**Background**

Order pickers in our customers' warehouses walk beside pallets that wait on fixed stands. They want a warehouse mobile robot that drives under a pallet, lifts it off its stand, carries it past the pickers and sets it down again, with no driver and no track in the floor. Planned volume is 300 robots a year.

**Goals**

- Carry 600 kg, with the load's centre of gravity up to 80 mm from the middle of the load surface and up to 1,000 mm above the floor.
- Travel at 1.2 m/s on dry indoor concrete, and cross 3% ramps and 5 mm sills fully loaded.
- Enter with at least 25 mm of air under the pallet, then raise it at least 25 mm clear of the stand. A full stroke takes at most 4 s.
- Run 8 hours on a battery that can be exchanged in the aisle.
- Let staff free a robot without power and roll it away.

**Constraints**

- Pallets are 1,200 x 1,000 mm with a perimeter base, and are entered along their 1,200 mm length.
- The stand's sides are 1,100 mm apart. Its ledges reach inward to 800 mm apart; their tops are 495 mm and their undersides 450 mm above the floor.
- The robot must turn on the spot within a 1,750 mm circle.
- Mass without load: at most 450 kg.
- ISO 3691-4 applies. People must be detected on every side. Between a lowered pallet and the robot's body, at least 25 mm must stay open for fingers (ISO 13854).
- The maker is an industrial vehicle builder with welding, sheet metal, machining, painting and assembly. It has regular suppliers of castings, forgings, mouldings, rubber, electronics, drives and heat treatment.

**Design reasoning**

**What the brief asks of the machine**

Payload weighs 600 x 9.81 = 5.9 kN. I plan for a 380 kg robot, so the floor carries 9.6 kN. Starting on the level takes an estimated 0.45 kN; a 3% ramp adds 0.29 kN, about 0.75 kN in all. Pushing a pair of casters over a 5 mm sill takes about 1.3 kN, or 1.6 for the front pair with the load 80 mm forward. The lifted deck weighs about 63 kg, so the lift raises 6.5 kN.

**Fitting under the ledges**

1. *Wide body, narrow deck.* The body is 900 mm wide, 940 over its contact edges, and its lift housing ends 437 mm above the floor, 13 below the ledges. Only the 720 mm deck rises between them, with 40 mm free on each side.
2. *A 60 mm stroke, from 465 to 525 mm.* That puts 30 mm below and 30 mm above the 495 mm ledge. Lowered, the pallet stays 28 mm above the housing.
3. *Drive axle at mid-length.* Two wheels at different speeds then turn the robot about its middle. An axle near one end, 480 mm off centre, would need a circle of about 2,490 mm. With chamfered corners the circle is about 1,600 mm over the contact edges, close to the pallet's own 1,562.

**Keeping grip at any payload**

4. *Drive wheels on rockers.* At the foot of a 3% ramp a middle wheel hangs 0.03 x 480 / 2 = 7 mm below the line of its casters, so a rigid frame would lift it off. Springs set to half the empty weight give 1.9 kN on the wheels and, at a friction of 0.43, 0.8 kN of grip: too little for the sill. Instead each side has a 15 mm S355 beam with the wheel 180 mm ahead of its pivot and a caster 300 mm behind. It splits its load 5 to 3. With the weight in the middle, 480/660 x 5/8 = 45% of it rests on the drive wheels, 2.2 kN each. They grip with about 1.7 kN, or 1.5 with the load 80 mm forward. The swing of 2.5 degrees lets a wheel go 14 mm off the line of its casters.
5. *Wheel drive.* A 750 W servo motor of 2.4 N m and a 25:1 planetary gearbox give 2.4 x 25 x 0.9 = 54 N m. The ramp needs 0.75 kN x 0.1 m / 2 = 37.5 N m. The sill needs up to 80 N m for a moment, within the gearbox's 110. At 3,000 rpm the 200 mm wheel reaches 1.26 m/s. With a high load 80 mm to the rear, the front casters lift at a push of (5.9 x 0.10 + 3.7 x 0.18) kN m / 0.61 m, about 2 kN; 0.61 m is the estimated height of the whole mass above the rockers' pivots. The drivers are therefore capped at 85 N m a wheel, 1.7 kN in all. Spring brakes of 4 N m would reach the 2 kN when braking in reverse; those of 2.5 N m give 2 x 2.5 x 25 / 0.1 m = 1.25 kN, or 1.4 with the gearboxes' friction.
6. *Separate wheel bearings.* A hollow axle runs in two 6207 bearings, so the gearbox passes torque only. The dished wheel puts the middle of its tread between them.

**Raising 6.5 kN level with one motor**

7. *Toggles and a crank.* Four screw jacks would need a belt or shafts round the whole deck to stay in step, and protection from side load. I use two toggle sets, 760 mm apart, joined by tie rods and pushed by one crank of 24 mm throw. Near both ends the crank lines up with its rod, so starting and holding take little torque.
8. *Lift drive.* The deck rises at most 33 mm per radian: 6.5 kN x 0.033 m = 215 N m, about 250 with friction. The 200:1 gearbox bears 300, and the motor gives 2.4 x 200 x 0.85 = 408. The brake, the same as on the wheels, holds 2.5 x 200 = 500 N m. The crank's 148 degrees at 50 degrees a second take 3 s.
9. *Scissor links take the thrust.* Both knees move the same way, so the lowest position pushes the deck along with 6.5 x 80/60 = 8.7 kN. Mirrored toggles would cancel this, but a plain tie rod couldn't join their knees. I make the rear upper links twice as long and run their tails on cam followers in fixed tracks. Four 30 mm posts then guide the deck only against outside side loads.
10. *Links kept in step.* A load to one side twists the link pairs. Each pair is joined by a 24 mm C45 bar with tenons, as a torsion bar.

**Frame and deck within 450 kg**

11. *Welded 6 mm S235 plates.* Two long webs carry the toggles' lower pivots on welded ledges. Above the wheel opening a web is still 142 mm deep. Half of 9.6 kN in the middle of a 660 mm span bends it with 0.79 kN m; over 20,200 mm³ that is 39 MPa, without help from floor or top plate.
12. *A 5 mm deck plate on 40 x 40 x 2 tubes.* Plate, hatch and tubes weigh about 39 kg; a plain 12 mm plate would weigh 81. The pallet's end boards load each long tube 152 mm beyond a pivot: 1.47 kN x 152 / 3,470 mm³ = 64 MPa, and 88 with the load 80 mm to one side.

**Seeing all round**

13. *A groove round the body.* Two 270 degree safety lidars at opposite corners look out through a groove 52 mm high, centred 196 mm above the floor. Each stands outside both back walls of the groove, so these hide nothing. Each of the two slim antennas in the groove shades a narrow sector of one lidar, which the other sees. The rubber contact edges only back them up at a creep of 0.05 m/s. They stand 20 mm proud, switch within 5 and give way 15 more. On a wet, level floor the robot runs on 10 mm in the 0.2 s allowed for the brakes to bite, and then 1.2 J / 0.62 kN = 2 mm. Down a wet 3% ramp it can gain 0.29 kN / 980 kg x 0.2 s = 0.06 m/s before they bite, and runs on about 34 mm. The lidars' narrow docking field is therefore for stands on level floor only. Edges only 4 mm proud would let the covers strike.

**Power and cables**

14. A 48 V, 60 Ah pack slides out at the rear on acetal slides and finds a floating plug at the far end. It holds 2.9 kWh, enough for 8 hours at 360 W.
15. A stop opens two contactors in series, removes torque at each driver and cuts the supply of all three brakes. A separate 24 V buffer battery can release the wheel brakes, never the lift's.
16. Almost all cables that pass the webs do so through grommets and run in ducts over the wheel drives. At the rockers, the free run after each motor cable's first bend takes up the movement.

**Making 300 a year**

- Frame, links and rockers: laser-cut plate. Tabs locate the frame for welding; the lift's seats are milled afterwards, because welding moves them.
- Covers: 1.5 mm DC01, laser-cut, bent and powder coated, so bends need reliefs and corner flanges need mitres.
- Shafts, bearing carriers and crank: turned C45 or 42CrMo4.
- Control recess liner: injection moulded, with draft.
- Bought: motors, gearboxes, wheels, casters, bearings, sensors, battery and controls.

**Assembly and service**

1. Weld, mill, drill and coat the frame; fit battery slides and rocker buffers.
2. Build each wheel drive on the bench and slide it in from the side; add casters.
3. Fit trays, boards, sensors and harness.
4. Lower in the complete toggle lift, then add cam followers and motor.
5. Close with the top plate; add guides and rests.
6. Fit edges, covers and lift housing.
7. Screw down the deck, holding posts and blocks through its hatch; fit the battery and its door.

The hatch later gives access to main fuse, contactors and drivers; a window behind the lower front panel and its sensor shelf reaches the blade fuses.

**Check against the brief**

- 600 kg: the drives meet it, the lift with 250 N m against 300. Webs and deck tubes, at 39 and 88 MPa, stay below S235's yield of 235. Links, shafts, rockers and the fatigue of welds have still to be worked out. Stability with the load at its limits: to be tested.
- 1.2 m/s: met, 1.26 at 3,000 rpm. 3% ramp, dry: met by calculation, to be tested.
- 5 mm sill, dry, from a standstill: met with the load in the middle, 1.7 kN of grip against 1.3; missed with the load 80 mm forward, 1.5 against 1.6, where the robot needs a run-up. The travel program must then back off and come at the sill at 0.3 m/s, which isn't written yet: 980 kg carry 44 J at that speed, and raising the front pair takes 3.3 kN x 5 mm = 17 J.
- 25 mm under and above the ledge: 30 mm with a stiff pallet, and over 27 with the deck's estimated 0.26 degree roll. Not shown for a loaded pallet, which sags between the ledges and beside the deck. If that takes more than the 5 and 2 mm in hand, the stroke must grow.
- Stroke within 4 s: met, 3 s.
- 8 hours: to be tested, once the mean power is worked out from the buyer's duty cycle. Exchange in the aisle: possible, but the pack weighs 35 kg and needs a trolley, which has yet to be chosen.
- Freeing a dead robot: provided, but starting a loaded one takes 0.45 kN plus the gearboxes' drag, too much for one person. A tug or more hands must be agreed with the buyer; the pushing force is to be tested.
- Pallet and stand: met, with 80 mm beside the contact edges, 40 beside the deck and 13 under the ledges.
- Turning circle: met, about 1,600 mm.
- Mass: met by estimate. The parts as drawn come to an estimated 400 to 430 kg, above the planned 380 and close to 450; to be weighed, and the sums above redone.
- Finger gap: 28 mm with the load in the middle, less the pallet's sag. With the load 80 mm to one side about 26 is left at the low side, which is to be tested; below 25, the housing must come down.
- Detection all round: covered by layout; ISO 3691-4 is to be tested, after working out the safety functions' performance levels.

Weak spots:

- On a wet floor grip falls to about 0.7 kN. That starts the loaded robot on the level, but isn't enough for the ramp or the sill. With the load 80 mm forward 0.62 kN is left, and braking from 1.2 m/s down the ramp takes 0.71 kJ / (0.62 - 0.29) kN = 2.2 m. Another 0.4 m pass in the 0.3 s allowed for lidars and brakes to act, so at full speed the stop fields reach 2.8 m ahead.
- With a high load 80 mm to the rear, only the drivers' cap and the light wheel brakes keep the front casters down; beyond that they lift until the rockers meet their buffers. Both limits are to be tested. The light brakes also lengthen stops: from 1.2 m/s on a dry, level floor they take 0.71 kJ / 1.25 kN = 0.57 m, where full grip would take 0.42.
- Down a wet ramp the contact edges give way too little, 15 mm against about 34, so stands must be on level floor, which the buyer hasn't confirmed. There the edges have only 3 mm in hand. How far the robot really creeps on after contact has to be measured.
- The two stop buttons stand 27 mm proud of the covers, 7 beyond the contact edges. A leg that meets one stops the robot, but the button has no give for the 12 mm of run-on. Both must be sunk flush into the covers, which isn't drawn yet.

**Next**

Four tasks hold up the release:

1. Sink the stop buttons into the covers; test the contact edges, and measure the run-on after contact.
2. Set and test acceleration, braking and stop fields.
3. Program the run-up and try the sill.
4. Work out the pallet's sag and the open strengths; weigh the robot.

design.py (build123d, millimetres) builds the pieces and their assembly, and ends with product, the parts list, where each made piece names the folder of its shop programs. Part 1 of 5:

FILE: design.py
"""Pallet-lifting mobile robot for 600 kg: two drive wheels on load-sharing rockers, four casters and a crank-driven toggle lift.

x is to the robot's right, y forward, z up."""
import math
from collections import namedtuple

from build123d import *


SIDES = (1, -1)  # right, left
ENDS = (-1, 1)  # rear, front
QUARTERS = [(side, end) for side in SIDES for end in ENDS]
CLEAR = {3: 3.4, 4: 4.5, 5: 5.5, 6: 6.6, 8: 9, 10: 11, 12: 13.5}  # ISO 273, medium
PITCH = {3: 0.5, 4: 0.7, 5: 0.8, 6: 1, 8: 1.25, 10: 1.5, 12: 1.75}
SUNK_HEAD = 11.2  # ISO 10642 M5
RUN_FIT, PILOT_FIT, PRESS_FIT, RING_FIT = 0.05, 0.04, 0.05, 0.01  # off or on the shaft's diameter
HOUSING_FIT = 0.02  # N7, off the bore for a bearing's outer ring
LEAD_IN, ROOT_R = 0.5, 0.5  # a bore's chamfer clears the root of a ground shoulder
FACING, BED_FACING = 2, 1  # milled off the lift's seats after welding

# Body
BODY_W, BODY_L, BODY_H = 900, 1380, 320
CUT_X, CUT_Y, CORNER_R = 82, 140, 12  # the chamfered corners
CUT_ANGLE = math.degrees(math.atan2(CUT_Y, CUT_X))
COVER_Z0, COVER_Z1 = 52, 310.5
GROOVE_Z0, GROOVE_Z1 = 170, 222  # the groove that the lidar beams run in
GROOVE_Z = (GROOVE_Z0 + GROOVE_Z1) / 2
GROOVE_X, GROOVE_Y, GROOVE_CUT = 354, 612, (40, 68)  # its back walls
SEAM_X, SEAM = 212, 3
SEAM_Y = 410
END_DEPTH, CHAMFER_DEPTH, SIDE_DEPTH = BODY_L / 2 - GROOVE_Y, 84, BODY_W / 2 - GROOVE_X
PANEL_T, RETURN, LAP, MITRE_GAP = 1.5, 15, 20, 0.5
LAP_T = 2 * PANEL_T
COVER_HOLE, COVER_PLAY = 6.6, 0.5  # for M5 across several bends; play before a pushed cover meets its dowel or rail
BUTTON_X, BUTTON_Z, RESET_Z, BUTTON_HOLE = 292, 266, 109, 22.3  # IEC 60947-5-1, 22 mm
SMALL_HOLE, SOCKET_HOLE = 12.3, 30.3
LOCK_X, LOCK_DEPTH, LOCK_SEAT = 153, 16, 3
DOOR_PIN_D, DOOR_PINS = 6, [(side * 181, GROOVE_Z) for side in SIDES]
RECESS, RECESS_DEPTH, RECESS_R = (236, 61, 332, 147), 30, 4
LINER_T, LINER_H, LINER_DRAFT, LINER_STUDS = 2.5, RECESS_DEPTH - PANEL_T, 2, [(x, z) for x in (225, 343) for z in (76, 132)]
ISOLATOR_AT, SOCKET_AT = (255, 102), (294, 92)
LIGHT_Z, LENS_L, LENS_W, LENS_T = 273, 124, 20, 2  # the window ends a little short of the corner bends
LIGHT_POST_L, LIGHT_PITCH, LIGHT_DROP = 10, 50, 7
ANTENNA_AT = (-342, -674)
LIDAR_AT = (GROOVE_X + 6, -GROOVE_Y - 5)  # outside both back walls and their screw heads, so that each lidar sees its full 270 degrees
LIDAR_Z, LIDAR_D, LIDAR_GAP_X, LIDAR_GAP_Y = 112, 60, 270, -496
LIDAR_SCREWS = [(-18, -18), (18, 18)]
LIDAR_BRACKET_T, LIDAR_BRACKET_SCREWS = 3, [(290, 123), (320, 123)]
CORNER_SCREW_X, CORNER_SCREW_Y, CORNER_SCREW_Z = 240, 445, (GROOVE_Z - 12, GROOVE_Z + 12)
SIDE_SCREW_Y, FRONT_SCREW_X = (270, 375), (-165, 0, 165)
EDGE_Z0, EDGE_Z1, EDGE_PROUD, EDGE_LEAD_Z = 25, 48, 20, 41  # contact edges: they switch within 5 and give way 15 more, to back up the lidars at a creep
RAIL_T, RAIL_INSET, RAIL_W, RAIL_SCREW_INSET, RAIL_TOP = 2, 22, 28, 40, 55
SIDE_EDGE_L, SIDE_RAIL_SCREWS, END_RAIL_SCREWS = 1080, (-500, -275, 275, 500), (-300, 0, 300)
SIDE_LEAD_Y, END_LEAD_X = 320, -240

# Lift housing and deck
HOUSING_INSET, HOUSING_TOP, RIM_T, DECK_GAP = 6, 437, 2, 4
LAMP_AT = (351, 383)
RATING_PLATE, RATING_ALONG, RATING_Z = (62, 22, 0.5), 40, 419
FOOT_T, FOOT_W, FOOT_X, FOOT_Y = 3, 40, 345, 392
DECK_W, DECK_L, DECK_CUT, DECK_TOP, STROKE = 720, 1200, 22, 500, 60
RISE = 25  # of the stroke, still to go; lowered, a pallet stays 28 over the housing, where ISO 13854 asks 25 for a finger
LIFT_RANGE = [RISE - STROKE, RISE]
MAT_T, MAT_W, MAT_L, MAT_X = 3, 290, 1160, 195
DECK_T, DECK_PAD_T, SKIRT_T, SKIRT_H = 5, 10, 2, 72 + RISE
DECK_Z = DECK_TOP - MAT_T - DECK_T
PAD_Z, PAD_LAND = DECK_Z - DECK_PAD_T, 20
TUBE, TUBE_WALL, TUBE_R, TUBE_X, TUBE_L, CROSS_TUBE_Y = 40, 2, 4, 215, 1160, (-540, -260, 260, 540)
HEAD_HOLE, SIGHT_HOLE = 22, 50
HATCH_W, HATCH_L, HATCH_R, HATCH_GAP, HATCH_SINK = 340, 460, 12, 1, 0.2
LUG_AT, LUG_T, EYE_BOLT_Y = (152, 150), 10, 24

# Welded frame
PLATE_T, TAB_L, TAB_H, TAB_PLAY = 6, 40, 5, 0.3
FLOOR_Z0, FLOOR_INSET = 30, 28
FLOOR_Z = FLOOR_Z0 + PLATE_T
TOP_T = 8
TOP_Z = BODY_H - TOP_T
WEB_X = 192
WEB_OUT = WEB_X + PLATE_T
FRAME_X, FRAME_Y = GROOVE_X - LAP_T, GROOVE_Y - LAP_T  # the faces that the covers are screwed to
WEB_Y, OUTRIGGER_X = FRAME_Y - PLATE_T, FRAME_X - PLATE_T
SILL_X, SILL_Z = 376, 146  # under the groove the cross plates reach further out
BAY_Y = 240  # half the wheel bay
OUTRIGGER_Y, GUSSET_Y = (BAY_Y + PLATE_T / 2, 403), 551
WEB_TABS, WALL_TABS = (-320, -130, 130, 320), (-120, 120)
OUTRIGGER_TAB_Z, BULKHEAD_TAB_Z, GUSSET_TAB_Z = 272, 110, 90
BULKHEAD_TOP = 240
BAR_W, BAR_T = 36, 12
BAR_X, TOP_SCREW_Y = WEB_OUT + BAR_W / 2, (-570, -370, -180, 0, 180, 370, 570)
COVER_RAIL_Y = 470
GROMMET_HOLE = 62
WEB_GROMMETS, OUTRIGGER_GROMMET = [(120, 230), (320, 110), (490, 200)], (240, 192)
DUCT_Z, DUCT_W, DUCT_L, DUCT_SCREWS = 161, 46, 430, [(-200, 184), (200, 184)]
BULKHEAD_GROMMETS = [(-130, 180), (0, 130), (130, 180)]
STATIONS, STATION_PITCH, STATION_Y = (-130, 0, 130), 104, 665  # places on the two sensor shelves
SERVICE_WINDOW = (-165, 50, 165, 176)
SHELF_T, SHELF_Z, SHELF_SCREW, EYE_H = 4, (62, 232), (182, 18), 36
WINDOW_W, WINDOW_H, STATION_PLUG_Z = 92, 50, 48

# Casters
CASTER_X, CASTER_Y, CASTER_H, CASTER_D, TRAIL, CASTER_ROOM = 300, 480, 130, 100, 35, 184
CASTER_HOLES = [(x, y) for x in (-52.5, 52.5) for y in (-40, 40)]  # EN 12532 plate, 105 x 80
CASTER_PLATE_T, CASTER_PAD_T = 6, 10

# Pivots, shared by rockers and lift
PIN_D, BUSH_D, BUSH_FLANGE, END_PLAY = 25, 28, 1.5, 0.2
BLOCK_L, BLOCK_T, BLOCK_H, BLOCK_FOOT, BLOCK_R, BLOCK_SCREW = 104, 25, 30, 20, 24, 40

# Servo motor, 80 mm flange
MOTOR_SQ, MOTOR_PILOT, MOTOR_PCD, MOTOR_SHAFT, MOTOR_FLANGE = 80, 70, 90, 19, 8
MOTOR_L, BRAKE_L, ENCODER_L = 102, 34, 24

# Wheel drives; places along the axle count from the gearbox's face
WHEEL_D, WHEEL_W, TRACK, CORE_D = 200, 50, 640, 170
AXLE_Z = WHEEL_D / 2
GEAR_X, GEAR_L, GEAR_PILOT, GEAR_PCD, GEAR_SHAFT, WHEEL_RATIO = 267, 95, 80, 100, 20, 25
GEAR_KEY = (6, 12.8)  # DIN 6885: width, and the keyway's floor from the axis
ROCKER_T, ROCKER_UNDER, ROCKER_OVER, ROCKER_R, PIVOT_Y = 15, 24, 42, 68, -180
ROCKER_SWING = 2.5  # a wheel goes 14 above or below the line of its casters; the foot of a 5% ramp asks 12
ROCKER_X = GEAR_X + ROCKER_T / 2
ROCKER_PAD, TONGUE_L, TONGUE_W, TONGUE_TAB_Y = (136, 116, 12), 92, 44, -360
HUB_D, HUB_L, ROCKER_TOOLING_HOLES = 38, 90, [(-280, 10), (-115, 10), (120, 10)]
ROCKER_BLOCK = HUB_L / 2 + BUSH_FLANGE + END_PLAY + BLOCK_T / 2
SEAT_T, SEAT_Y = 15, 112
SEAT_Z = AXLE_Z - BLOCK_H
CARRIER_D, CARRIER_FLANGE, CARRIER_FLANGE_T, CARRIER_PCD, CARRIER_ENDS = 86, 128, 12, 110, (5, 76)
BEARING_6207 = (35, 72, 17)
BEARING_AT, SEAL_AT, SEAL_D = (10, 50), 68, 45
AXLE_FLANGE, AXLE_FLANGE_AT, WHEEL_AT, WHEEL_WEB, WHEEL_PILOT, WHEEL_PCD = 80, 78, 90, 10, 40, 60
BUFFER_D, BUFFER_H, BUFFER_STUD, BUFFER_LAND = 40, 20, 8, 30
BUFFERS = [(-352, FLOOR_Z), (-PIVOT_Y, SEAT_Z)]  # y and z under a rocker's heel and nose

# Toggle lift
TOGGLE_Y, LINK_L, LINK_T, LINK_R = 380, 100, 15, 24
DECK_BLOCK_H = BLOCK_H + RISE
LOWER_Z, UPPER_Z = 272, PAD_Z - DECK_BLOCK_H
LEDGE_T, LEDGE_W, LEDGE_TAB, LEDGE_LAND = 15, 34, 24, -5
LEDGE_Z = LOWER_Z - BLOCK_H + FACING
KNEE_D, KNEE_SEAT, SHAFT_D, SPACER_D = 40, 30, 32, 24
TENON_W, TENON_L, TENON_ROOT, TENON_SLOT = 16, 9, 7, 18  # a spacer's end, pressed into its link's slot
TIE_X, TIE_H = 104, 30
UPPER_LINK_X = TIE_X + LINK_T + END_PLAY + BUSH_FLANGE
LOWER_LINK_X = UPPER_LINK_X + LINK_T + END_PLAY + BUSH_FLANGE
KNEE_CLIP_X = LOWER_LINK_X + LINK_T + END_PLAY + BUSH_FLANGE
RING_L = 8
UPPER_BLOCK_X = LOWER_LINK_X + BLOCK_T / 2
LOWER_BLOCK_X = LOWER_LINK_X + LINK_T + END_PLAY + RING_L + BLOCK_T / 2
ROLLER_D, ROLLER_W, ROLLER_CHEEK, ROLLER_COLLAR, ROLLER_STUD = 35, 18, 0.8, 20, (14, 32.5)  # cam follower KRE 35: its thread lies between the last two
RACE_X, RACE_T, RACE_PLAY, RACE_WALL, RACE_RUN_OUT = 103, 15, 0.3, 12, 3
CRANK_Y, CRANK_Z, THROW, CRANK_W = -120, 236, 24, 26
BEARING_61920, CRANK_COLLAR, BIG_END_BORE = (100, 140, 20), 108, 132  # static rating 41 kN, against 13 in the rod
PUSH_L, PUSH_T, SMALL_BUSH, PUSH_TOOLING_HOLES = 227, 25, 44, [(100, 0), (175, 0)]
BIG_END_DEPTH = (PUSH_T + BEARING_61920[2]) / 2
SLEEVE_D, SLEEVE_WALL = 45, 2
SLEEVE_L = TIE_X - PUSH_T / 2 - 0.5
LIFT_GEAR_X, LIFT_GEAR_L, LIFT_PILOT, LIFT_PCD, LIFT_SHAFT, LIFT_RATIO = -42, 144, 90, 108, 32, 200
LIFT_KEY = (10, 19.3)  # DIN 6885
BEARING_6009, CRANK_SHOULDER = (45, 75, 16), 50
STAND_T, STAND_L, STAND_FOOT, STAND_SCREW, STAND_DOWEL, PEDESTAL_X = 20, 192, 28, 84, 55, 22
STAND_R, PEDESTAL_R, PEDESTAL_BORE, DOWEL_DEPTH = 66, 54, 69, 12
CRANK_END, CRANK_WASHER_T = PEDESTAL_X + STAND_T, 5
BED_T, BED_Z, BED_Y, BED_TAB_Y, RACE_TAB_Y = 12, 164, -20, -190, -212
RIB_Y, RIB_H, BED_GROMMET, BED_GROMMET_HOLE = -70, 64, (70, -208), 42
RIB_Z = BED_Z - BED_T - RIB_H / 2
STAND_Z = BED_Z - BED_FACING
GUIDE_X, GUIDE_Y, POST_D, POST_HEAD, POST_HEAD_T = 270, 310, 30, 42, 14
GUIDE_D, GUIDE_BORE, GUIDE_FLANGE, GUIDE_FLANGE_T, GUIDE_PCD, GUIDE_ENDS = 50, 34, 88, 12, 70, (-14, 80)
GUIDE_BUSH_L, GUIDE_PLAY = 20, 0.1  # one short bush, in which a post may lean 0.3 degrees
POST_BUFFER_T, POST_FLATS, POST_GROOVE = 6, (24, 12), (28.6, 1.6)  # spanner flats; DIN 471 groove
POST_STOP_Z = BODY_H + GUIDE_ENDS[0] - POST_BUFFER_T
POST_Z = POST_STOP_Z - RISE
POST_CLIP = GUIDE_ENDS[1] - GUIDE_ENDS[0] + POST_BUFFER_T + STROKE + 4
SWITCH_Z = (POST_STOP_Z - 10, POST_STOP_Z - STROKE - 4)
REST_Y, REST_D, REST_PAD_T, REST_FLOOR, REST_BORE = 480, 36, 8, 50, 16
REST_SQUEEZE = 1  # lowered, the pads take half of the full load off the links
REST_H = DECK_Z + LIFT_RANGE[0] - TUBE - REST_PAD_T + REST_SQUEEZE - BODY_H

# Battery and electrics
BATTERY_W, BATTERY_L, BATTERY_H, BATTERY_SCREW_X, BATTERY_SCREW_Z = 320, 357, 160, 181, (80, 150)
PLUG_Z, PLUG_W, PLUG_H, PLUG_L, PLUG_NOSE, PLUG_DEPTH = 98, 48, 62, 50, (40, 50), 14
PLUG_SCREWS, BATTERY_GAP = [(0, end * 39) for end in ENDS], FRAME_Y - BATTERY_L - BAY_Y - PLATE_T
KERB_T, KERB_W, KERB_PLAY, KERB_TAPER, KERB_SCREWS = 35, 24, 1, 8, (-110, -25, 140)
PORT_X = BATTERY_W / 2 + KERB_PLAY + KERB_TAPER
PORT_Z = 253  # the drawn-out pack tips its face down to the floor, 18 degrees, without meeting the lintel
KERB_X = BATTERY_W / 2 + KERB_PLAY + KERB_W / 2
SLIDE_T, SLIDE_W, SLIDE_L, SLIDE_X, SLIDE_Y, SLIDE_SCREWS, SLIDE_SINK = 20, 40, 340, 135, -430, (-205, -30, 140), 0.5
RAMP_L, RAMP_H, SLIDE_REBATE = 25, 4.5, 34
TRAY_T, UNIT_FOOT, SOCKET_H, SOCKET_PITCH = 6, 2.5, 8, 20
DRIVE_TRAY, DRIVE_TRAY_SCREWS = (-185, 52, 185, 234), [(-20, 145), (120, 70), (120, 220)]
CONTROL_TRAY, CONTROL_TRAY_SCREWS = (-154, 254, 154, 594), [(-140, 266), (30, 266), (-140, 582), (140, 527)]
DOWN_CAMERA_Y, UP_CAMERA_Y, UP_CAMERA_Z, CAMERA_PITCH, LENS_HOLE = 90, 195, 270, 54, 26
CAMERA_BRACKET_SCREWS = [(-25, 222), (25, 222)]
BOARD_T, BOARD_LIFT = 1.6, 10
Unit = namedtuple("Unit", "length width height columns rows on places")  # a bought box with sockets on top: x, y, turn
UNITS = {
    "Servo driver": Unit(140, 44, 100, 7, 1, "drive tray", [(-160, 150, 90), (-110, 150, 90), (-60, 150, 90)]),
    "Contactor": Unit(50, 50, 60, 2, 2, "drive tray", [(60, 80, 0), (60, 140, 0), (60, 200, 0)]),
    "Bus block": Unit(140, 40, 40, 7, 2, "drive tray", [(160, 150, 90)]),
    "Precharge resistor": Unit(50, 22, 16, 1, 1, "drive tray", [(120, 150, 90)]),
    "Inertial unit": Unit(36, 30, 20, 1, 1, "drive tray", [(0, 190, 90)]),
    "Computer": Unit(160, 120, 60, 7, 2, "control tray", [(-60, 340, 0)]),
    "Safety controller": Unit(120, 100, 70, 6, 4, "control tray", [(100, 340, 90)]),
    "Ethernet switch": Unit(110, 44, 36, 5, 1, "control tray", [(80, 560, 0)]),
    "Main fuse": Unit(100, 34, 36, 4, 1, "bed", [(140, -120, 90)]),
    "Charging module": Unit(100, 44, 40, 4, 1, "floor", [(336, -312, 90)]),
    "Buffer battery": Unit(100, 44, 70, 1, 1, "floor", [(-360, 320, 90)]),
    "Converter 24 V": Unit(110, 60, 42, 2, 1, "floor", [(270, 320, 90)]),
    "Converter 12 V": Unit(100, 50, 36, 2, 1, "floor", [(340, 320, 90)]),
    "Braking resistor": Unit(110, 44, 24, 1, 1, "floor", [(-300, 320, 90)]),
}
Board = namedtuple("Board", "length width holes plugs")
CONTROL_BOARD = Board(160, 110, [(x, y) for x in (-74, 74) for y in (-20, 20)], [(x, y) for y in (-40, 40) for x in range(-70, 71, 20)])
FUSE_BOARD = Board(130, 90, [(x, y) for x in (-59, 59) for y in (-14, 14)], [(x, y) for y in (-30, 30) for x in range(-30, 51, 20)] + [(-50, -30)])
LIGHT_BOARD = Board(124, 40, [(end * LIGHT_PITCH / 2, -14) for end in ENDS], [(0, -13)])
CONTROL_BOARD_AT, FUSE_BOARD_AT = (-70, 490), (80, 470)

# The load
PALLET_W, PALLET_L, PALLET_H, PLANK_W, PLANK_T = 1000, 1200, 150, 115, 20
WIDE_CARTON, WIDE_CARTON_AT = (240, 260, 200), [(-327, -450)]
NARROW_CARTON, NARROW_CARTON_AT = (170, 240, 210), [(-93, -440), (79, -440)]


def knee(lift=0):
    """y from its toggle's pivots, and z, of a knee shaft with the deck raised by lift."""
    rise = (UPPER_Z + lift - LOWER_Z) / 2
    return math.sqrt(LINK_L**2 - rise**2), LOWER_Z + rise


def crank_angle(lift=0):
    """The crank's direction, in degrees from +y toward +z."""
    y, z = knee(lift)[0] - TOGGLE_Y - CRANK_Y, knee(lift)[1] - CRANK_Z
    reach = math.hypot(y, z)
    return math.degrees(math.atan2(z, y) - math.acos((reach**2 + THROW**2 - PUSH_L**2) / (2 * reach * THROW)))


KNEE_OUT, KNEE_Z = knee()
CRANK_WAY = Vector(0, 1, 0).rotate(Axis.X, crank_angle())
CRANK_PIN = Vector(0, CRANK_Y, CRANK_Z) + CRANK_WAY * THROW
CRANK_RANGE = [crank_angle(lift) - crank_angle() for lift in LIFT_RANGE]


# ---------------------------------------------------------------- features that the pieces share

ON_BASE = (Align.CENTER, Align.CENTER, Align.MIN)
CUT = Mode.SUBTRACT


def octagon(x, y, cut_x, cut_y):
    """Corners of a chamfered rectangle, anticlockwise from the rear right."""
    return [(x - cut_x, -y), (x, cut_y - y), (x, y - cut_y), (x - cut_x, y), (cut_x - x, y), (-x, y - cut_y), (-x, cut_y - y), (cut_x - x, -y)]


def body_plan(inset=0):
    """The body's outline, moved in evenly."""
    at_end, at_side = (inset * math.tan(math.radians(a / 2)) for a in (CUT_ANGLE, 90 - CUT_ANGLE))
    return octagon(BODY_W / 2 - inset, BODY_L / 2 - inset, CUT_X - inset + at_end, CUT_Y - inset + at_side)


def deck_plan(gap=0):
    cut = DECK_CUT + gap * (2 - math.sqrt(2))
    return octagon(DECK_W / 2 + gap, DECK_L / 2 + gap, cut, cut)


def rear_half(plan):
    return [(plan[6][0], 0), plan[6], plan[7], plan[0], plan[1], (plan[1][0], 0)]


def ring_of(pcd, count, start=0):
    return [(pcd / 2 * math.cos(a), pcd / 2 * math.sin(a)) for a in (math.radians(start + 360 * k / count) for k in range(count))]


def outline(points, radius=0, mode=Mode.ADD):
    """In a sketch: a polygon with rounded corners."""
    with BuildSketch() as shape:
        Polygon(*points, align=None)
        if radius:
            fillet(shape.vertices(), radius)
    add(shape.sketch, mode=mode)


def field(x0, y0, x1, y1, radius=0, mode=Mode.ADD):
    """In a sketch: a rectangle between two corners."""
    outline([(x0, y0), (x1, y0), (x1, y1), (x0, y1)], radius, mode)


def discs(d, points=((0, 0),), mode=Mode.ADD):
    with Locations(*points):
        Circle(d / 2, mode=mode)


def holes(d, points=((0, 0),)):
    discs(d, points, CUT)


def tabs(w, h, points):
    with Locations(*points):
        Rectangle(w, h)


def tab_slots(w, h, points):
    with Locations(*points):
        Rectangle(w + TAB_PLAY, h + TAB_PLAY, mode=CUT)


def boss(d, z0, z1, points=((0, 0),), plane=Plane.XY, mode=Mode.ADD):
    """In a part: cylinders between two heights over a plane."""
    with BuildSketch(plane.offset(z0)) as section:
        discs(d, points)
    extrude(section.sketch, amount=z1 - z0, mode=mode)


def bore(d, z0, z1, points=((0, 0),), plane=Plane.XY):
    boss(d, z0, z1, points, plane, CUT)


def block(x0, y0, x1, y1, z0, z1, radius=0, plane=Plane.XY, mode=Mode.ADD):
    with BuildSketch(plane.offset(z0)) as section:
        field(x0, y0, x1, y1, radius)
    extrude(section.sketch, amount=z1 - z0, mode=mode)


def slab(w, h, z0, z1, radius=0, mode=Mode.ADD):
    block(-w / 2, -h / 2, w / 2, h / 2, z0, z1, radius, mode=mode)


def hexagon(across, z0, z1, mode=Mode.ADD):
    with BuildSketch(Plane.XY.offset(z0)) as section:
        RegularPolygon(across / 2, 6, major_radius=False)
    extrude(section.sketch, amount=z1 - z0, mode=mode)


def seats(d, top, points=((0, 0),), depth=None):
    """In a part: bored seats with a lead-in at the top face."""
    with Locations(*[(x, y, top) for x, y in points]):
        CounterSinkHole(d / 2, d / 2 + LEAD_IN, depth, 90)


def half_section(*corners):
    """A lathe profile from (diameter, z) corners; a third number chamfers that corner, or rounds it if it is negative."""
    with BuildSketch(Plane.XZ) as section:
        Polygon(*[(c[0] / 2, c[1]) for c in corners], align=None)
        for d, z, size in (c for c in corners if len(c) == 3):
            (chamfer if size > 0 else fillet)(section.vertices().sort_by_distance((d / 2, z, 0))[0], abs(size))
    return section.sketch


def tapped_end(d, z, way, depth):
    """Profile corners of a blind tapped hole, from the drill's point out to its mouth at z; way points out of the piece."""
    core, drilled = d - PITCH[d], depth + 3 * PITCH[d]
    return [(0, z - way * (drilled + 0.3 * core)), (core, z - way * drilled), (core, z - way * depth), (d, z - way * depth), (d, z)]


def folded(points, t, plane, radius=None):
    """The section of a bent sheet: one face follows the points, the metal lies to their left. The inside radius is one thickness."""
    points, radius = [Vector(*p) for p in points], radius or t
    ways = [(b - a).normalized() for a, b in zip(points, points[1:])]
    lefts = [Vector(-w.Y, w.X) for w in ways]
    mitres = [lefts[0], *((a + b) / (1 + a.dot(b)) for a, b in zip(lefts, lefts[1:])), lefts[-1]]
    backs = [p + m * t for p, m in zip(points, mitres)]
    with BuildSketch(plane) as section:
        Polygon(*[(p.X, p.Y) for p in points + backs[::-1]], align=None)
        for k in range(1, len(points) - 1):
            inner, outer = (backs[k], points[k]) if ways[k - 1].cross(ways[k]).Z > 0 else (points[k], backs[k])
            fillet(section.vertices().sort_by_distance(inner)[0], radius)
            fillet(section.vertices().sort_by_distance(outer)[0], radius + t)
    return section.sketch


def at(point, z=(0, 0, 1), x=None):
    """A place: where a piece's origin lies, and where its z and x point."""
    return Location(Plane(origin=point, z_dir=z, x_dir=x if x is not None else (0, 1, 0) if abs(Vector(z).X) > 0.999 else (1, 0, 0)))


def unit_feet(unit):
    """A unit's screw holes: two on a narrow one, four on a wide one."""
    return [(end * (unit.length / 2 + 6), y) for end in ENDS for y in ((0,) if unit.width < 90 else (10 - unit.width / 2, unit.width / 2 - 10))]


def unit_sockets(unit):
    return [((c - (unit.columns - 1) / 2) * SOCKET_PITCH, (r - (unit.rows - 1) / 2) * SOCKET_PITCH) for r in range(unit.rows) for c in range(unit.columns)]


def unit_screws(on):
    """Where the units on that plate are screwed down."""
    spots = [(Pos(x, y) * Rot(0, 0, turn) * Pos(*foot)).position for u in UNITS.values() if u.on == on for x, y, turn in u.places for foot in unit_feet(u)]
    return [(p.X, p.Y) for p in spots]


def light_plane(side):
    """The middle of a rear chamfer at the light's height; z points out."""
    (x0, y0), (x1, y1) = body_plan()[:2]
    return Plane(origin=(side * (x0 + x1) / 2, (y0 + y1) / 2, LIGHT_Z), x_dir=(CUT_X, side * CUT_Y, 0), z_dir=(side * CUT_Y, -CUT_X, 0))


BOARD_POSTS = [(x + u, y + v) for board, (x, y) in ((CONTROL_BOARD, CONTROL_BOARD_AT), (FUSE_BOARD, FUSE_BOARD_AT)) for u, v in board.holes]
RAIL_SCREWS = [(side * (BODY_W / 2 - RAIL_SCREW_INSET), y) for side in SIDES for y in SIDE_RAIL_SCREWS] + [(x, end * (BODY_L / 2 - RAIL_SCREW_INSET)) for end in ENDS for x in END_RAIL_SCREWS]
DOWEL_INSET = RETURN + COVER_PLAY + 4
COVER_DOWELS = ([(x, end * (BODY_L / 2 - DOWEL_INSET)) for end in ENDS for x in (-BUTTON_X, -65, 65, BUTTON_X)]
                + [(side * (BODY_W / 2 - DOWEL_INSET), y) for side in SIDES for y in (-300, 0, 300)])  # behind the covers' top edges
GUIDES = [(side * GUIDE_X, end * GUIDE_Y) for side, end in QUARTERS]
GUIDE_SCREWS = [(side * (GUIDE_X + u), end * GUIDE_Y + v) for side, end in QUARTERS for u, v in ring_of(GUIDE_PCD, 3)]
RESTS = [(side * BAR_X, end * REST_Y) for side, end in QUARTERS]
HATCH_SCREWS = [(side * LUG_AT[0], end * LUG_AT[1]) for side, end in QUARTERS]
DECK_SCREWS = [(side * UPPER_BLOCK_X, end * TOGGLE_Y + k * BLOCK_SCREW) for side, end in QUARTERS for k in ENDS] + GUIDES
SLIDE_SCREW_SPOTS = [(side * SLIDE_X, SLIDE_Y + y) for side in SIDES for y in SLIDE_SCREWS]
KERB_SCREW_SPOTS = [(side * KERB_X, SLIDE_Y + y) for side in SIDES for y in KERB_SCREWS]
CAMERA_FEET = [(-CAMERA_PITCH / 2, 0), (CAMERA_PITCH / 2, 0)]
STATION_FEET = [(-STATION_PITCH / 2, 0), (STATION_PITCH / 2, 0)]


# ---------------------------------------------------------------- covers

def panel_section(depth, upper):
    """A panel across its length: the face lies at y = 0, the groove's back wall at depth, where the upper panel laps the lower."""
    if upper:
        return folded([(RETURN, COVER_Z1), (0, COVER_Z1), (0, GROOVE_Z1), (depth, GROOVE_Z1), (depth, GROOVE_Z - LAP)], PANEL_T, Plane.YZ)
    back = depth + PANEL_T
    return folded([(back, GROOVE_Z + LAP), (back, GROOVE_Z0), (0, GROOVE_Z0), (0, COVER_Z0), (RAIL_INSET - COVER_PLAY, COVER_Z0)], PANEL_T, Plane.YZ)


def mitred_run(length, depth, upper, turns, neighbours):
    """A length of the panels' section between two upright bends; its flanges are relieved at the bends, and mitred to the neighbours' depths."""
    root, lip, back = 2 * PANEL_T + 1, depth - 3 * PANEL_T, depth + LAP_T
    ends = []
    for turn, other in zip(map(math.radians, turns), neighbours):
        if not turn:
            ends.append([(0, 0), (0, back)])
            continue
        relief, slope, gap = CORNER_R * math.tan(turn / 2) + PANEL_T, (other / depth - math.cos(turn)) / math.sin(turn), MITRE_GAP / 2
        ends.append([(relief, 0), (relief, root), (root * slope + gap, root), (lip * slope + gap, lip), (back * slope + 1, lip), (back * slope + 1, back)])
    with BuildPart() as run:
        extrude(panel_section(depth, upper), amount=length, both=True)
        with BuildSketch():
            outline(ends[0][::-1] + [(length - x, y) for x, y in ends[1]])
        extrude(amount=BODY_H, mode=Mode.INTERSECT)
    return run.part


def corner_shell(side, upper):
    """One band of a rear corner, folded from one blank: the panels' section runs round the chamfer."""
    z0, z1 = (GROOVE_Z1, COVER_Z1) if upper else (COVER_Z0, GROOVE_Z0)
    corners = [(side * x, y) for x, y in ((SEAM_X + SEAM / 2, -BODY_L / 2), *body_plan()[:2], (BODY_W / 2, -SEAM_Y - SEAM / 2))][::side]
    turns, depths = (0, CUT_ANGLE, 90 - CUT_ANGLE, 0)[::side], (0, END_DEPTH, CHAMFER_DEPTH, SIDE_DEPTH, 0)[::side]
    with BuildPart() as shell:
        extrude(folded(corners, PANEL_T, Plane.XY.offset(z0 + 2 * PANEL_T), CORNER_R - PANEL_T), amount=z1 - z0 - 4 * PANEL_T)
        for k, depth in enumerate(depths[1:-1]):
            run = Vector(*corners[k + 1]) - Vector(*corners[k])
            add(at(corners[k], x=run) * mitred_run(run.length, depth, upper, turns[k:k + 2], (depths[k], depths[k + 2])))
        bore(COVER_HOLE, FRAME_Y, GROOVE_Y, [(side * CORNER_SCREW_X, z) for z in CORNER_SCREW_Z], Plane.XZ)
        bore(COVER_HOLE, side * FRAME_X, side * GROOVE_X, [(-CORNER_SCREW_Y, z) for z in CORNER_SCREW_Z], Plane.YZ)
        if upper:
            block(-LENS_L / 2, -LENS_W / 2, LENS_L / 2, LENS_W / 2, -2 * PANEL_T, 1, 4, light_plane(side), CUT)
            bore(BUTTON_HOLE, BODY_L / 2 - PANEL_T, BODY_L / 2, [(side * BUTTON_X, BUTTON_Z)], Plane.XZ)
    return shell.part


def make_upper_lidar_corner():
    with BuildPart() as cover:
        add(corner_shell(1, True))
        with BuildSketch():  # the groove's back wall is left out round the lidar
            outline(octagon(GROOVE_X + 6, GROOVE_Y + 6, *GROOVE_CUT))
            field(LIDAR_GAP_X, -BODY_L, BODY_W, LIDAR_GAP_Y, mode=Mode.INTERSECT)
        extrude(amount=GROOVE_Z1 + PANEL_T, mode=CUT)
    return cover.part


def make_lower_lidar_corner():
    (x, y), r = LIDAR_AT, LIDAR_D / 2 + 3
    with BuildPart() as cover:
        add(corner_shell(1, False))
        with BuildSketch(Plane.XY.offset(GROOVE_Z0 - PANEL_T)):  # the groove's back wall and floor are left out round the lidar
            outline([(LIDAR_GAP_X, y - 18), (x, y - r + 1), (x + r - 1, y), (GROOVE_X + 6, LIDAR_GAP_Y), (LIDAR_GAP_X, LIDAR_GAP_Y)])
            discs(2 * r, [LIDAR_AT])
        extrude(amount=GROOVE_Z1 - GROOVE_Z0, mode=CUT)
        block(*RECESS, BODY_L / 2 - PANEL_T, BODY_L / 2, RECESS_R, Plane.XZ, CUT)
    return cover.part


def make_upper_plain_corner():
    with BuildPart() as cover:
        add(corner_shell(-1, True))
    return cover.part


def make_lower_plain_corner():
    with BuildPart() as cover:
        add(corner_shell(-1, False))
        bore(BUTTON_HOLE, BODY_L / 2 - PANEL_T, BODY_L / 2, [(-BUTTON_X, RESET_Z)], Plane.XZ)
        bore(SMALL_HOLE, GROOVE_Z0 - PANEL_T, GROOVE_Z0, [ANTENNA_AT])
    return cover.part


def liner_cup(wall):
    """The recess's hollow, or with a wall round it; z = 0 is the back of the liner's floor."""
    x0, y0, x1, y1 = RECESS
    with BuildPart() as cup:
        with BuildSketch(Plane.XY.offset(LINER_H)):
            field(x0 - wall, y0 - wall, x1 + wall, y1 + wall, RECESS_R + wall)
        extrude(amount=LINER_T - LINER_H - wall, taper=LINER_DRAFT)
        fillet(cup.edges().group_by(Axis.Z)[0], LINER_T / 2 + wall)
    return cup.part


def make_recess_liner():
    """The black cup that the isolator and the charging socket sit in; its ears lie on four studs behind the cover."""
    x0, y0, x1, y1 = RECESS
    with BuildPart() as liner:
        add(liner_cup(LINER_T))
        block(x0 - 18, y0 - 4, x1 + 18, y1 + 4, LINER_H - LINER_T, LINER_H, RECESS_R)
        add(liner_cup(0), mode=CUT)
        bore(CLEAR[4], LINER_H - LINER_T, LINER_H, LINER_STUDS)
        bore(BUTTON_HOLE, 0, LINER_T, [ISOLATOR_AT])
        bore(SOCKET_HOLE, 0, LINER_T, [SOCKET_AT])
    return liner.part


def make_upper_door_panel():
    with BuildPart() as panel:
        extrude(panel_section(END_DEPTH, True), amount=SEAM_X - SEAM / 2, both=True)
        bore(BUTTON_HOLE, -PANEL_T, 0, [(side * LOCK_X, BUTTON_Z) for side in SIDES], Plane.XZ)
    return panel.part


def make_lower_door_panel():
    """Two feet stand on the tips of the battery slides."""
    with BuildPart() as panel:
        extrude(panel_section(END_DEPTH, False), amount=SEAM_X - SEAM / 2, both=True)
        for x in (-SLIDE_X, SLIDE_X):
            block(x - SLIDE_W / 2 - 1, 0, x + SLIDE_W / 2 + 1, RAIL_INSET, COVER_Z0, COVER_Z0 + 3 * PANEL_T, mode=CUT)
            block(x - SLIDE_W / 2 + 1, 0, x + SLIDE_W / 2 - 1, PANEL_T, COVER_Z0, COVER_Z0 + 3 * PANEL_T)
    return panel.part


def make_upper_front_panel():
    with BuildPart() as panel:
        extrude(panel_section(END_DEPTH, True), amount=SEAM_X - SEAM / 2, both=True)
        bore(COVER_HOLE, -END_DEPTH - LAP_T, -END_DEPTH, [(x, GROOVE_Z) for x in FRONT_SCREW_X], Plane.XZ)
        for x in STATIONS[:2]:
            block(x - WINDOW_W / 2, SHELF_Z[1] + EYE_H - WINDOW_H / 2, x + WINDOW_W / 2, SHELF_Z[1] + EYE_H + WINDOW_H / 2, -PANEL_T, 0, 6, Plane.XZ, CUT)
    return panel.part


def make_lower_front_panel():
    with BuildPart() as panel:
        extrude(panel_section(END_DEPTH, False), amount=SEAM_X - SEAM / 2, both=True)
        bore(COVER_HOLE, -END_DEPTH - LAP_T, -END_DEPTH, [(x, GROOVE_Z) for x in FRONT_SCREW_X], Plane.XZ)
        for x in STATIONS:
            block(x - WINDOW_W / 2, SHELF_Z[0] + EYE_H - WINDOW_H / 2, x + WINDOW_W / 2, SHELF_Z[0] + EYE_H + WINDOW_H / 2, -PANEL_T, 0, 6, Plane.XZ, CUT)
    return panel.part


def side_panel(upper):
    with BuildPart() as panel:
        extrude(panel_section(SIDE_DEPTH, upper), amount=SEAM_Y - SEAM / 2, both=True)
        bore(COVER_HOLE, -SIDE_DEPTH - LAP_T, -SIDE_DEPTH, [(end * y, GROOVE_Z) for end in ENDS for y in SIDE_SCREW_Y], Plane.XZ)
    return panel.part


def make_upper_side_panel():
    return side_panel(True)


def make_lower_side_panel():
    return side_panel(False)


def make_window_pane():
    with BuildPart() as pane:
        slab(WINDOW_W + 16, WINDOW_H + 16, 0, LENS_T, 6)
    return pane.part


def make_light_lens():
    with BuildPart() as lens:
        slab(LENS_L + 12, LENS_W + 12, 0, LENS_T, 4)
    return lens.part


def rail_section(plane):
    """The angle that carries a contact edge and backs the covers' lower edges; its outer face lies at 0."""
    return folded([(0, RAIL_TOP), (0, FLOOR_Z0 - RAIL_T), (RAIL_W, FLOOR_Z0 - RAIL_T)], RAIL_T, plane)


def make_side_edge_rail():
    with BuildPart() as rail:
        extrude(rail_section(Plane.YZ), amount=SIDE_EDGE_L / 2, both=True)
        bore(CLEAR[5], 0, FLOOR_Z0, [(x, RAIL_SCREW_INSET - RAIL_INSET) for x in SIDE_RAIL_SCREWS])
        bore(7, -RAIL_T, 0, [(SIDE_LEAD_Y, EDGE_LEAD_Z)], Plane.XZ)
    return rail.part


def end_runs(inset):
    """The left chamfer, the rear end and the right chamfer, each from corner to corner."""
    corners = [Vector(*p) for p in rear_half(body_plan(inset))[1:5]]
    return list(zip(corners, corners[1:]))


def make_end_edge_rail():
    relief = 6
    with BuildPart() as rail:
        with BuildSketch(Plane.XY.offset(FLOOR_Z0 - RAIL_T)):
            outline(rear_half(body_plan(RAIL_INSET + relief))[1:5] + rear_half(body_plan(RAIL_INSET + RAIL_W + 1))[4:0:-1])
            field(-BODY_W, -SIDE_EDGE_L / 2 - 2, BODY_W, 0, mode=CUT)
        extrude(amount=RAIL_T)
        for a, b in end_runs(RAIL_INSET):
            way = (b - a).normalized()
            extrude(rail_section(Plane(origin=(a + b) / 2, x_dir=(-way.Y, way.X, 0), z_dir=way)), amount=(b - a).length / 2 - 18, both=True)
        block(-PORT_X, EDGE_Z1, PORT_X, BODY_H, FRAME_Y, BODY_L / 2, 3, Plane.XZ, CUT)  # the battery slides reach out over it
        bore(CLEAR[5], 0, FLOOR_Z0, [(x, RAIL_SCREW_INSET - BODY_L / 2) for x in END_RAIL_SCREWS])
        bore(7, BODY_L / 2 - RAIL_INSET - RAIL_T, BODY_L / 2, [(END_LEAD_X, EDGE_LEAD_Z)], Plane.XZ)
    return rail.part


def make_housing_wall():
    """Half of the lift housing's wall."""
    with BuildPart() as wall:
        extrude(folded(rear_half(body_plan(HOUSING_INSET)), PANEL_T, Plane.XY), amount=HOUSING_TOP - RIM_T - BODY_H)
        bore(SMALL_HOLE, BODY_L / 2 - 2 * HOUSING_INSET, BODY_L / 2, [(LAMP_AT[0], LAMP_AT[1] - BODY_H)], Plane.XZ)
    return wall.part


def make_housing_rim():
    with BuildPart() as rim:
        with BuildSketch():
            outline(body_plan(HOUSING_INSET), 2 * PANEL_T)
            outline(deck_plan(DECK_GAP), 2 * SKIRT_T + DECK_GAP, CUT)
        extrude(amount=RIM_T)
    return rim.part


def make_rating_plate():
    with BuildPart() as plate:
        slab(*RATING_PLATE[:2], 0, RATING_PLATE[2], 2)
    return plate.part


def make_housing_foot():
    reach = BODY_W / 2 - HOUSING_INSET - PANEL_T - FOOT_X
    with BuildPart() as foot:
        extrude(folded([(-15, 0), (reach, 0), (reach, 35)], FOOT_T, Plane.XZ), amount=FOOT_W / 2, both=True)
        bore(CLEAR[6], 0, FOOT_T)
    return foot.part


# ---------------------------------------------------------------- deck

def make_deck_plate():
    with BuildPart() as plate:
        with BuildSketch():
            outline(deck_plan(), 2 * SKIRT_T)
            holes(HEAD_HOLE, DECK_SCREWS)
            RectangleRounded(HATCH_W + 2 * HATCH_GAP, HATCH_L + 2 * HATCH_GAP, HATCH_R + HATCH_GAP, mode=CUT)
        extrude(amount=DECK_T)
    return plate.part


def make_deck_hatch():
    """Flush in the deck, over the main fuse, the contactors and the drivers."""
    with BuildPart() as hatch:
        with BuildSketch():
            RectangleRounded(HATCH_W, HATCH_L, HATCH_R)
            holes(SIGHT_HOLE, [(0, UP_CAMERA_Y)])  # the upper marker camera looks through it
            holes(CLEAR[6], [(0, -UP_CAMERA_Y)])  # for a wire hook; no finger enters it
        extrude(amount=DECK_T)
        with Locations(*[(x, y, DECK_T) for x, y in HATCH_SCREWS]):
            CounterSinkHole(CLEAR[5] / 2, SUNK_HEAD / 2 + HATCH_SINK, counter_sink_angle=90)
    return hatch.part


def make_hatch_lug():
    """Carries the hatch; with that off, it takes an M10 eye bolt to hoist the deck."""
    with BuildPart() as lug:
        with BuildSketch():
            field(-16, -12, TUBE_X - TUBE / 2 - LUG_AT[0], EYE_BOLT_Y + 18, 3)
            holes(5)
            holes(10, [(0, EYE_BOLT_Y)])
        extrude(amount=LUG_T)
    return lug.part


def make_deck_skirt():
    """Half of the skirt; raised, it still reaches 15 into the housing."""
    with BuildPart() as skirt:
        extrude(folded(rear_half(deck_plan()), SKIRT_T, Plane.XY), amount=SKIRT_H)
    return skirt.part


def square_tube(length):
    with BuildPart() as tube:
        with BuildSketch():
            RectangleRounded(TUBE, TUBE, TUBE_R)
            RectangleRounded(TUBE - 2 * TUBE_WALL, TUBE - 2 * TUBE_WALL, TUBE_R - TUBE_WALL, mode=CUT)
        extrude(amount=length / 2, both=True)
    return tube.part


def make_deck_beam():
    return square_tube(TUBE_L)


def make_deck_rib():
    return square_tube(2 * TUBE_X - TUBE)


def deck_pad(half_length, beam, screws):
    """Welded against a deck beam at x = beam; its seat is milled on the finished deck, all eight in one plane."""
    with BuildPart() as pad:
        block(-25, -half_length, beam, half_length, 0, DECK_PAD_T + FACING, 3)
        block(-25, -half_length, PAD_LAND, half_length, DECK_PAD_T, DECK_PAD_T + FACING, mode=CUT)
        bore(CLEAR[10], 0, DECK_PAD_T, screws)
    return pad.part


def make_pivot_pad():
    return deck_pad(BLOCK_L / 2 + 8, TUBE_X - TUBE / 2 - UPPER_BLOCK_X, [(0, end * BLOCK_SCREW) for end in ENDS])


def make_post_pad():
    return deck_pad(25, GUIDE_X - TUBE_X - TUBE / 2, [(0, 0)])


def make_grip_mat():
    with BuildPart() as mat:
        with BuildSketch():
            RectangleRounded(MAT_W, MAT_L, 15)
            holes(HEAD_HOLE, [(x - MAT_X, y) for x, y in DECK_SCREWS if x > 0])
            field(-MAT_W, -HATCH_L / 2 - 5, HATCH_W / 2 + 5 - MAT_X, HATCH_L / 2 + 5, HATCH_R + 5, CUT)
        extrude(amount=MAT_T)
    return mat.part


# ---------------------------------------------------------------- frame

def make_floor_plate():
    with BuildPart() as plate:
        with BuildSketch():
            outline(body_plan(FLOOR_INSET), 6)
            for side in SIDES:
                field(side * (WEB_OUT + 8), 8 - BAY_Y, side * BODY_W, BAY_Y - 8, 10, CUT)
            field(-100, SLIDE_Y - 140, 100, SLIDE_Y + 150, 20, CUT)
            field(-120, 285, 120, 565, 20, CUT)  # the control tray closes it, and sheds its heat there
            holes(CASTER_ROOM, [(side * CASTER_X, end * CASTER_Y) for side, end in QUARTERS])
            holes(SIGHT_HOLE, [(0, DOWN_CAMERA_Y)])
            tab_slots(PLATE_T, TAB_L, [(side * (WEB_X + PLATE_T / 2), y) for side in SIDES for y in WEB_TABS])
            tab_slots(TAB_L, PLATE_T, [(x, WEB_Y + PLATE_T / 2) for x in WALL_TABS])
            holes(4, unit_screws("floor"))
            holes(5, RAIL_SCREWS + SLIDE_SCREW_SPOTS + KERB_SCREW_SPOTS)
            holes(6, DRIVE_TRAY_SCREWS + CONTROL_TRAY_SCREWS)
            holes(8, [(side * ROCKER_X, BUFFERS[0][0]) for side in SIDES])
        extrude(amount=PLATE_T)
    return plate.part


def make_web():
    """One of the two long walls; the sketch's x is the robot's y."""
    with BuildPart() as web:
        with BuildSketch():
            field(-WEB_Y, FLOOR_Z, WEB_Y, TOP_Z)
            tabs(TAB_L, 2 * TAB_H, [(y, FLOOR_Z) for y in WEB_TABS])
            field(-52, 0, 52, AXLE_Z + 70, 30, CUT)  # the wheel drive swings in it
            field(CRANK_Y - 46, CRANK_Z - 46, CRANK_Y + 46, CRANK_Z + 46, 10, CUT)  # the lift motor passes
            field(-375, 70, -275, 195, 15, CUT)
            field(-570, 180, -460, 275, 15, CUT)
            holes(GROMMET_HOLE, WEB_GROMMETS)
            holes(5, DUCT_SCREWS)
            holes(SMALL_HOLE, [(-GUIDE_Y, z) for z in SWITCH_Z])
            for end in ENDS:
                tab_slots(PLATE_T, TAB_L, [(end * y, OUTRIGGER_TAB_Z) for y in OUTRIGGER_Y] + [(end * OUTRIGGER_Y[0], BULKHEAD_TAB_Z), (end * GUSSET_Y, GUSSET_TAB_Z)])
                tab_slots(TAB_L, CASTER_PAD_T, [(end * CASTER_Y, CASTER_H + CASTER_PAD_T / 2)])
                tab_slots(TAB_L, SEAT_T, [(end * PIVOT_Y, SEAT_Z - SEAT_T / 2)])
                tab_slots(LEDGE_TAB, LEDGE_T, [(end * TOGGLE_Y, LEDGE_Z - LEDGE_T / 2)])
            tab_slots(TAB_L, BED_T, [(BED_TAB_Y, BED_Z - BED_T / 2)])
            tab_slots(PLATE_T, TAB_L, [(RIB_Y, RIB_Z)])
        extrude(amount=PLATE_T)
    return web.part


def end_wall_outline():
    """In a sketch: an end wall, with the ears that the corner covers are screwed to."""
    x, ear, z = WEB_OUT + 8, CORNER_SCREW_X + 22, GROOVE_Z0 - 4
    outline([(-x, FLOOR_Z), (x, FLOOR_Z), (x, z), (ear, z), (ear, TOP_Z), (-ear, TOP_Z), (-ear, z), (-x, z)], 3)
    holes(5, [(side * CORNER_SCREW_X, z) for side in SIDES for z in CORNER_SCREW_Z])


def make_rear_wall():
    with BuildPart() as wall:
        with BuildSketch():
            end_wall_outline()
            field(-PORT_X, 0, PORT_X, PORT_Z, 4, CUT)
            holes(DOOR_PIN_D + 1, DOOR_PINS)
            holes(6, [(side * BATTERY_SCREW_X, z) for side in SIDES for z in BATTERY_SCREW_Z])
            holes(8, [(side * LOCK_X, BUTTON_Z) for side in SIDES])
        extrude(amount=PLATE_T)
    return wall.part


def make_front_wall():
    with BuildPart() as wall:
        with BuildSketch():
            end_wall_outline()
            tabs(TAB_L, 2 * TAB_H, [(x, FLOOR_Z) for x in WALL_TABS])
            field(-165, SHELF_Z[1] + 32, 165, BODY_H + 20, 12, CUT)
            field(*SERVICE_WINDOW, 12, CUT)  # behind the lower shelf: the way to the blade fuses, the boards and the control tray's plugs
            holes(5, [(x, GROOVE_Z) for x in FRONT_SCREW_X] + [(side * SHELF_SCREW[0], z + SHELF_SCREW[1]) for side in SIDES for z in SHELF_Z])
        extrude(amount=PLATE_T)
    return wall.part

def make_rear_bulkhead():
    with BuildPart() as wall:
        with BuildSketch():
            field(-WEB_X, FLOOR_Z, WEB_X, BED_Z + 10)
            tabs(2 * TAB_H, TAB_L, [(side * WEB_X, BULKHEAD_TAB_Z) for side in SIDES])
            for side in SIDES:
                field(side * 50, FLOOR_Z + 30, side * 160, BED_Z - 40, 15, CUT)
            field(-PLUG_W / 2 - 1, PLUG_Z - PLUG_H / 2 - 1, PLUG_W / 2 + 1, PLUG_Z + PLUG_H / 2 + 1, 5, CUT)
            field(-BED_LAND - 2, STAND_Z - 3, BED_LAND + 2, BODY_H, 3, CUT)  # the cutter runs out of the bed's land
            holes(5, [(x, PLUG_Z + z) for x, z in PLUG_SCREWS])
        extrude(amount=PLATE_T)
    return wall.part


def make_front_bulkhead():
    with BuildPart() as wall:
        with BuildSketch():
            field(-WEB_X, FLOOR_Z, WEB_X, BULKHEAD_TOP)
            tabs(2 * TAB_H, TAB_L, [(side * WEB_X, BULKHEAD_TAB_Z) for side in SIDES])
            holes(GROMMET_HOLE, BULKHEAD_GROMMETS)
            holes(5, CAMERA_BRACKET_SCREWS)
        extrude(amount=PLATE_T)
    return wall.part


def caster_arch():
    """In a sketch: the room that a caster's wheel swings through."""
    field(CASTER_X - 62, 0, CASTER_X + 62, CASTER_D + 8, 12, CUT)


def outrigger_outline():
    """In a sketch: a cross plate from a web out to the covers."""
    field(WEB_OUT, FLOOR_Z, OUTRIGGER_X, TOP_Z)
    field(WEB_OUT, FLOOR_Z, SILL_X, SILL_Z)
    field(WEB_OUT, TOP_Z - BAR_T, WEB_OUT + BAR_W + 1, TOP_Z, mode=CUT)
    tabs(2 * TAB_H, TAB_L, [(WEB_OUT, OUTRIGGER_TAB_Z)])
    holes(GROMMET_HOLE, [OUTRIGGER_GROMMET])
    field(WEB_OUT + 92, 175, OUTRIGGER_X - 20, TOP_Z - 20, 12, CUT)


def make_bay_wall():
    with BuildPart() as plate:
        with BuildSketch():
            outrigger_outline()
            field(WEB_OUT + 30, SEAT_Z + 15, OUTRIGGER_X, SILL_Z - 20, 12, CUT)
        extrude(amount=PLATE_T)
    return plate.part


def make_rear_bay_wall():
    """Holds the rocker seat along its whole edge; the rocker comes into its slot from the side."""
    with BuildPart() as plate:
        with BuildSketch():
            outrigger_outline()
            field(GEAR_X - 10, SEAT_Z, BODY_W, SILL_Z, 8, CUT)
        extrude(amount=PLATE_T)
    return plate.part


def make_rear_outrigger():
    """The rocker's tail and pad swing under it."""
    with BuildPart() as plate:
        with BuildSketch():
            outrigger_outline()
            field(WEB_OUT + 28, 0, BODY_W, CASTER_H + ROCKER_PAD[2] + 13, 8, CUT)
        extrude(amount=PLATE_T)
    return plate.part


def make_outrigger():
    with BuildPart() as plate:
        with BuildSketch():
            outrigger_outline()
            caster_arch()
        extrude(amount=PLATE_T)
    return plate.part


def make_caster_gusset():
    with BuildPart() as plate:
        with BuildSketch():
            field(WEB_OUT, FLOOR_Z, SILL_X, SILL_Z)
            tabs(2 * TAB_H, TAB_L, [(WEB_OUT, GUSSET_TAB_Z)])
            caster_arch()
            holes(5, LIDAR_BRACKET_SCREWS)
        extrude(amount=PLATE_T)
    return plate.part


def make_caster_pad():
    with BuildPart() as pad:
        with BuildSketch():
            field(WEB_OUT - CASTER_X, OUTRIGGER_Y[1] + PLATE_T / 2 - CASTER_Y, SILL_X - CASTER_X, GUSSET_Y - PLATE_T / 2 - CASTER_Y)
            tabs(2 * TAB_H, TAB_L, [(WEB_OUT - CASTER_X, 0)])
            holes(10, CASTER_HOLES)
            holes(60)
        extrude(amount=CASTER_PAD_T)
    return pad.part


def make_rocker_seat():
    """Behind a wheel it carries the rocker's pivot blocks."""
    half = ROCKER_X - WEB_OUT
    with BuildPart() as seat:
        with BuildSketch():
            field(-half, SEAT_Y, half, BAY_Y)
            tabs(2 * TAB_H, TAB_L, [(-half, -PIVOT_Y)])
            holes(10, [(side * ROCKER_BLOCK, end * BLOCK_SCREW - PIVOT_Y) for side, end in QUARTERS])
        extrude(amount=SEAT_T)
    return seat.part


def make_buffer_seat():
    """Ahead of a wheel it carries the buffer under the rocker's nose."""
    web = WEB_OUT - ROCKER_X
    with BuildPart() as seat:
        with BuildSketch():
            field(web, -PIVOT_Y - 26, 24, BAY_Y)
            tabs(2 * TAB_H, TAB_L, [(web, -PIVOT_Y)])
            holes(8, [(0, BUFFERS[1][0])])
        extrude(amount=SEAT_T)
    return seat.part
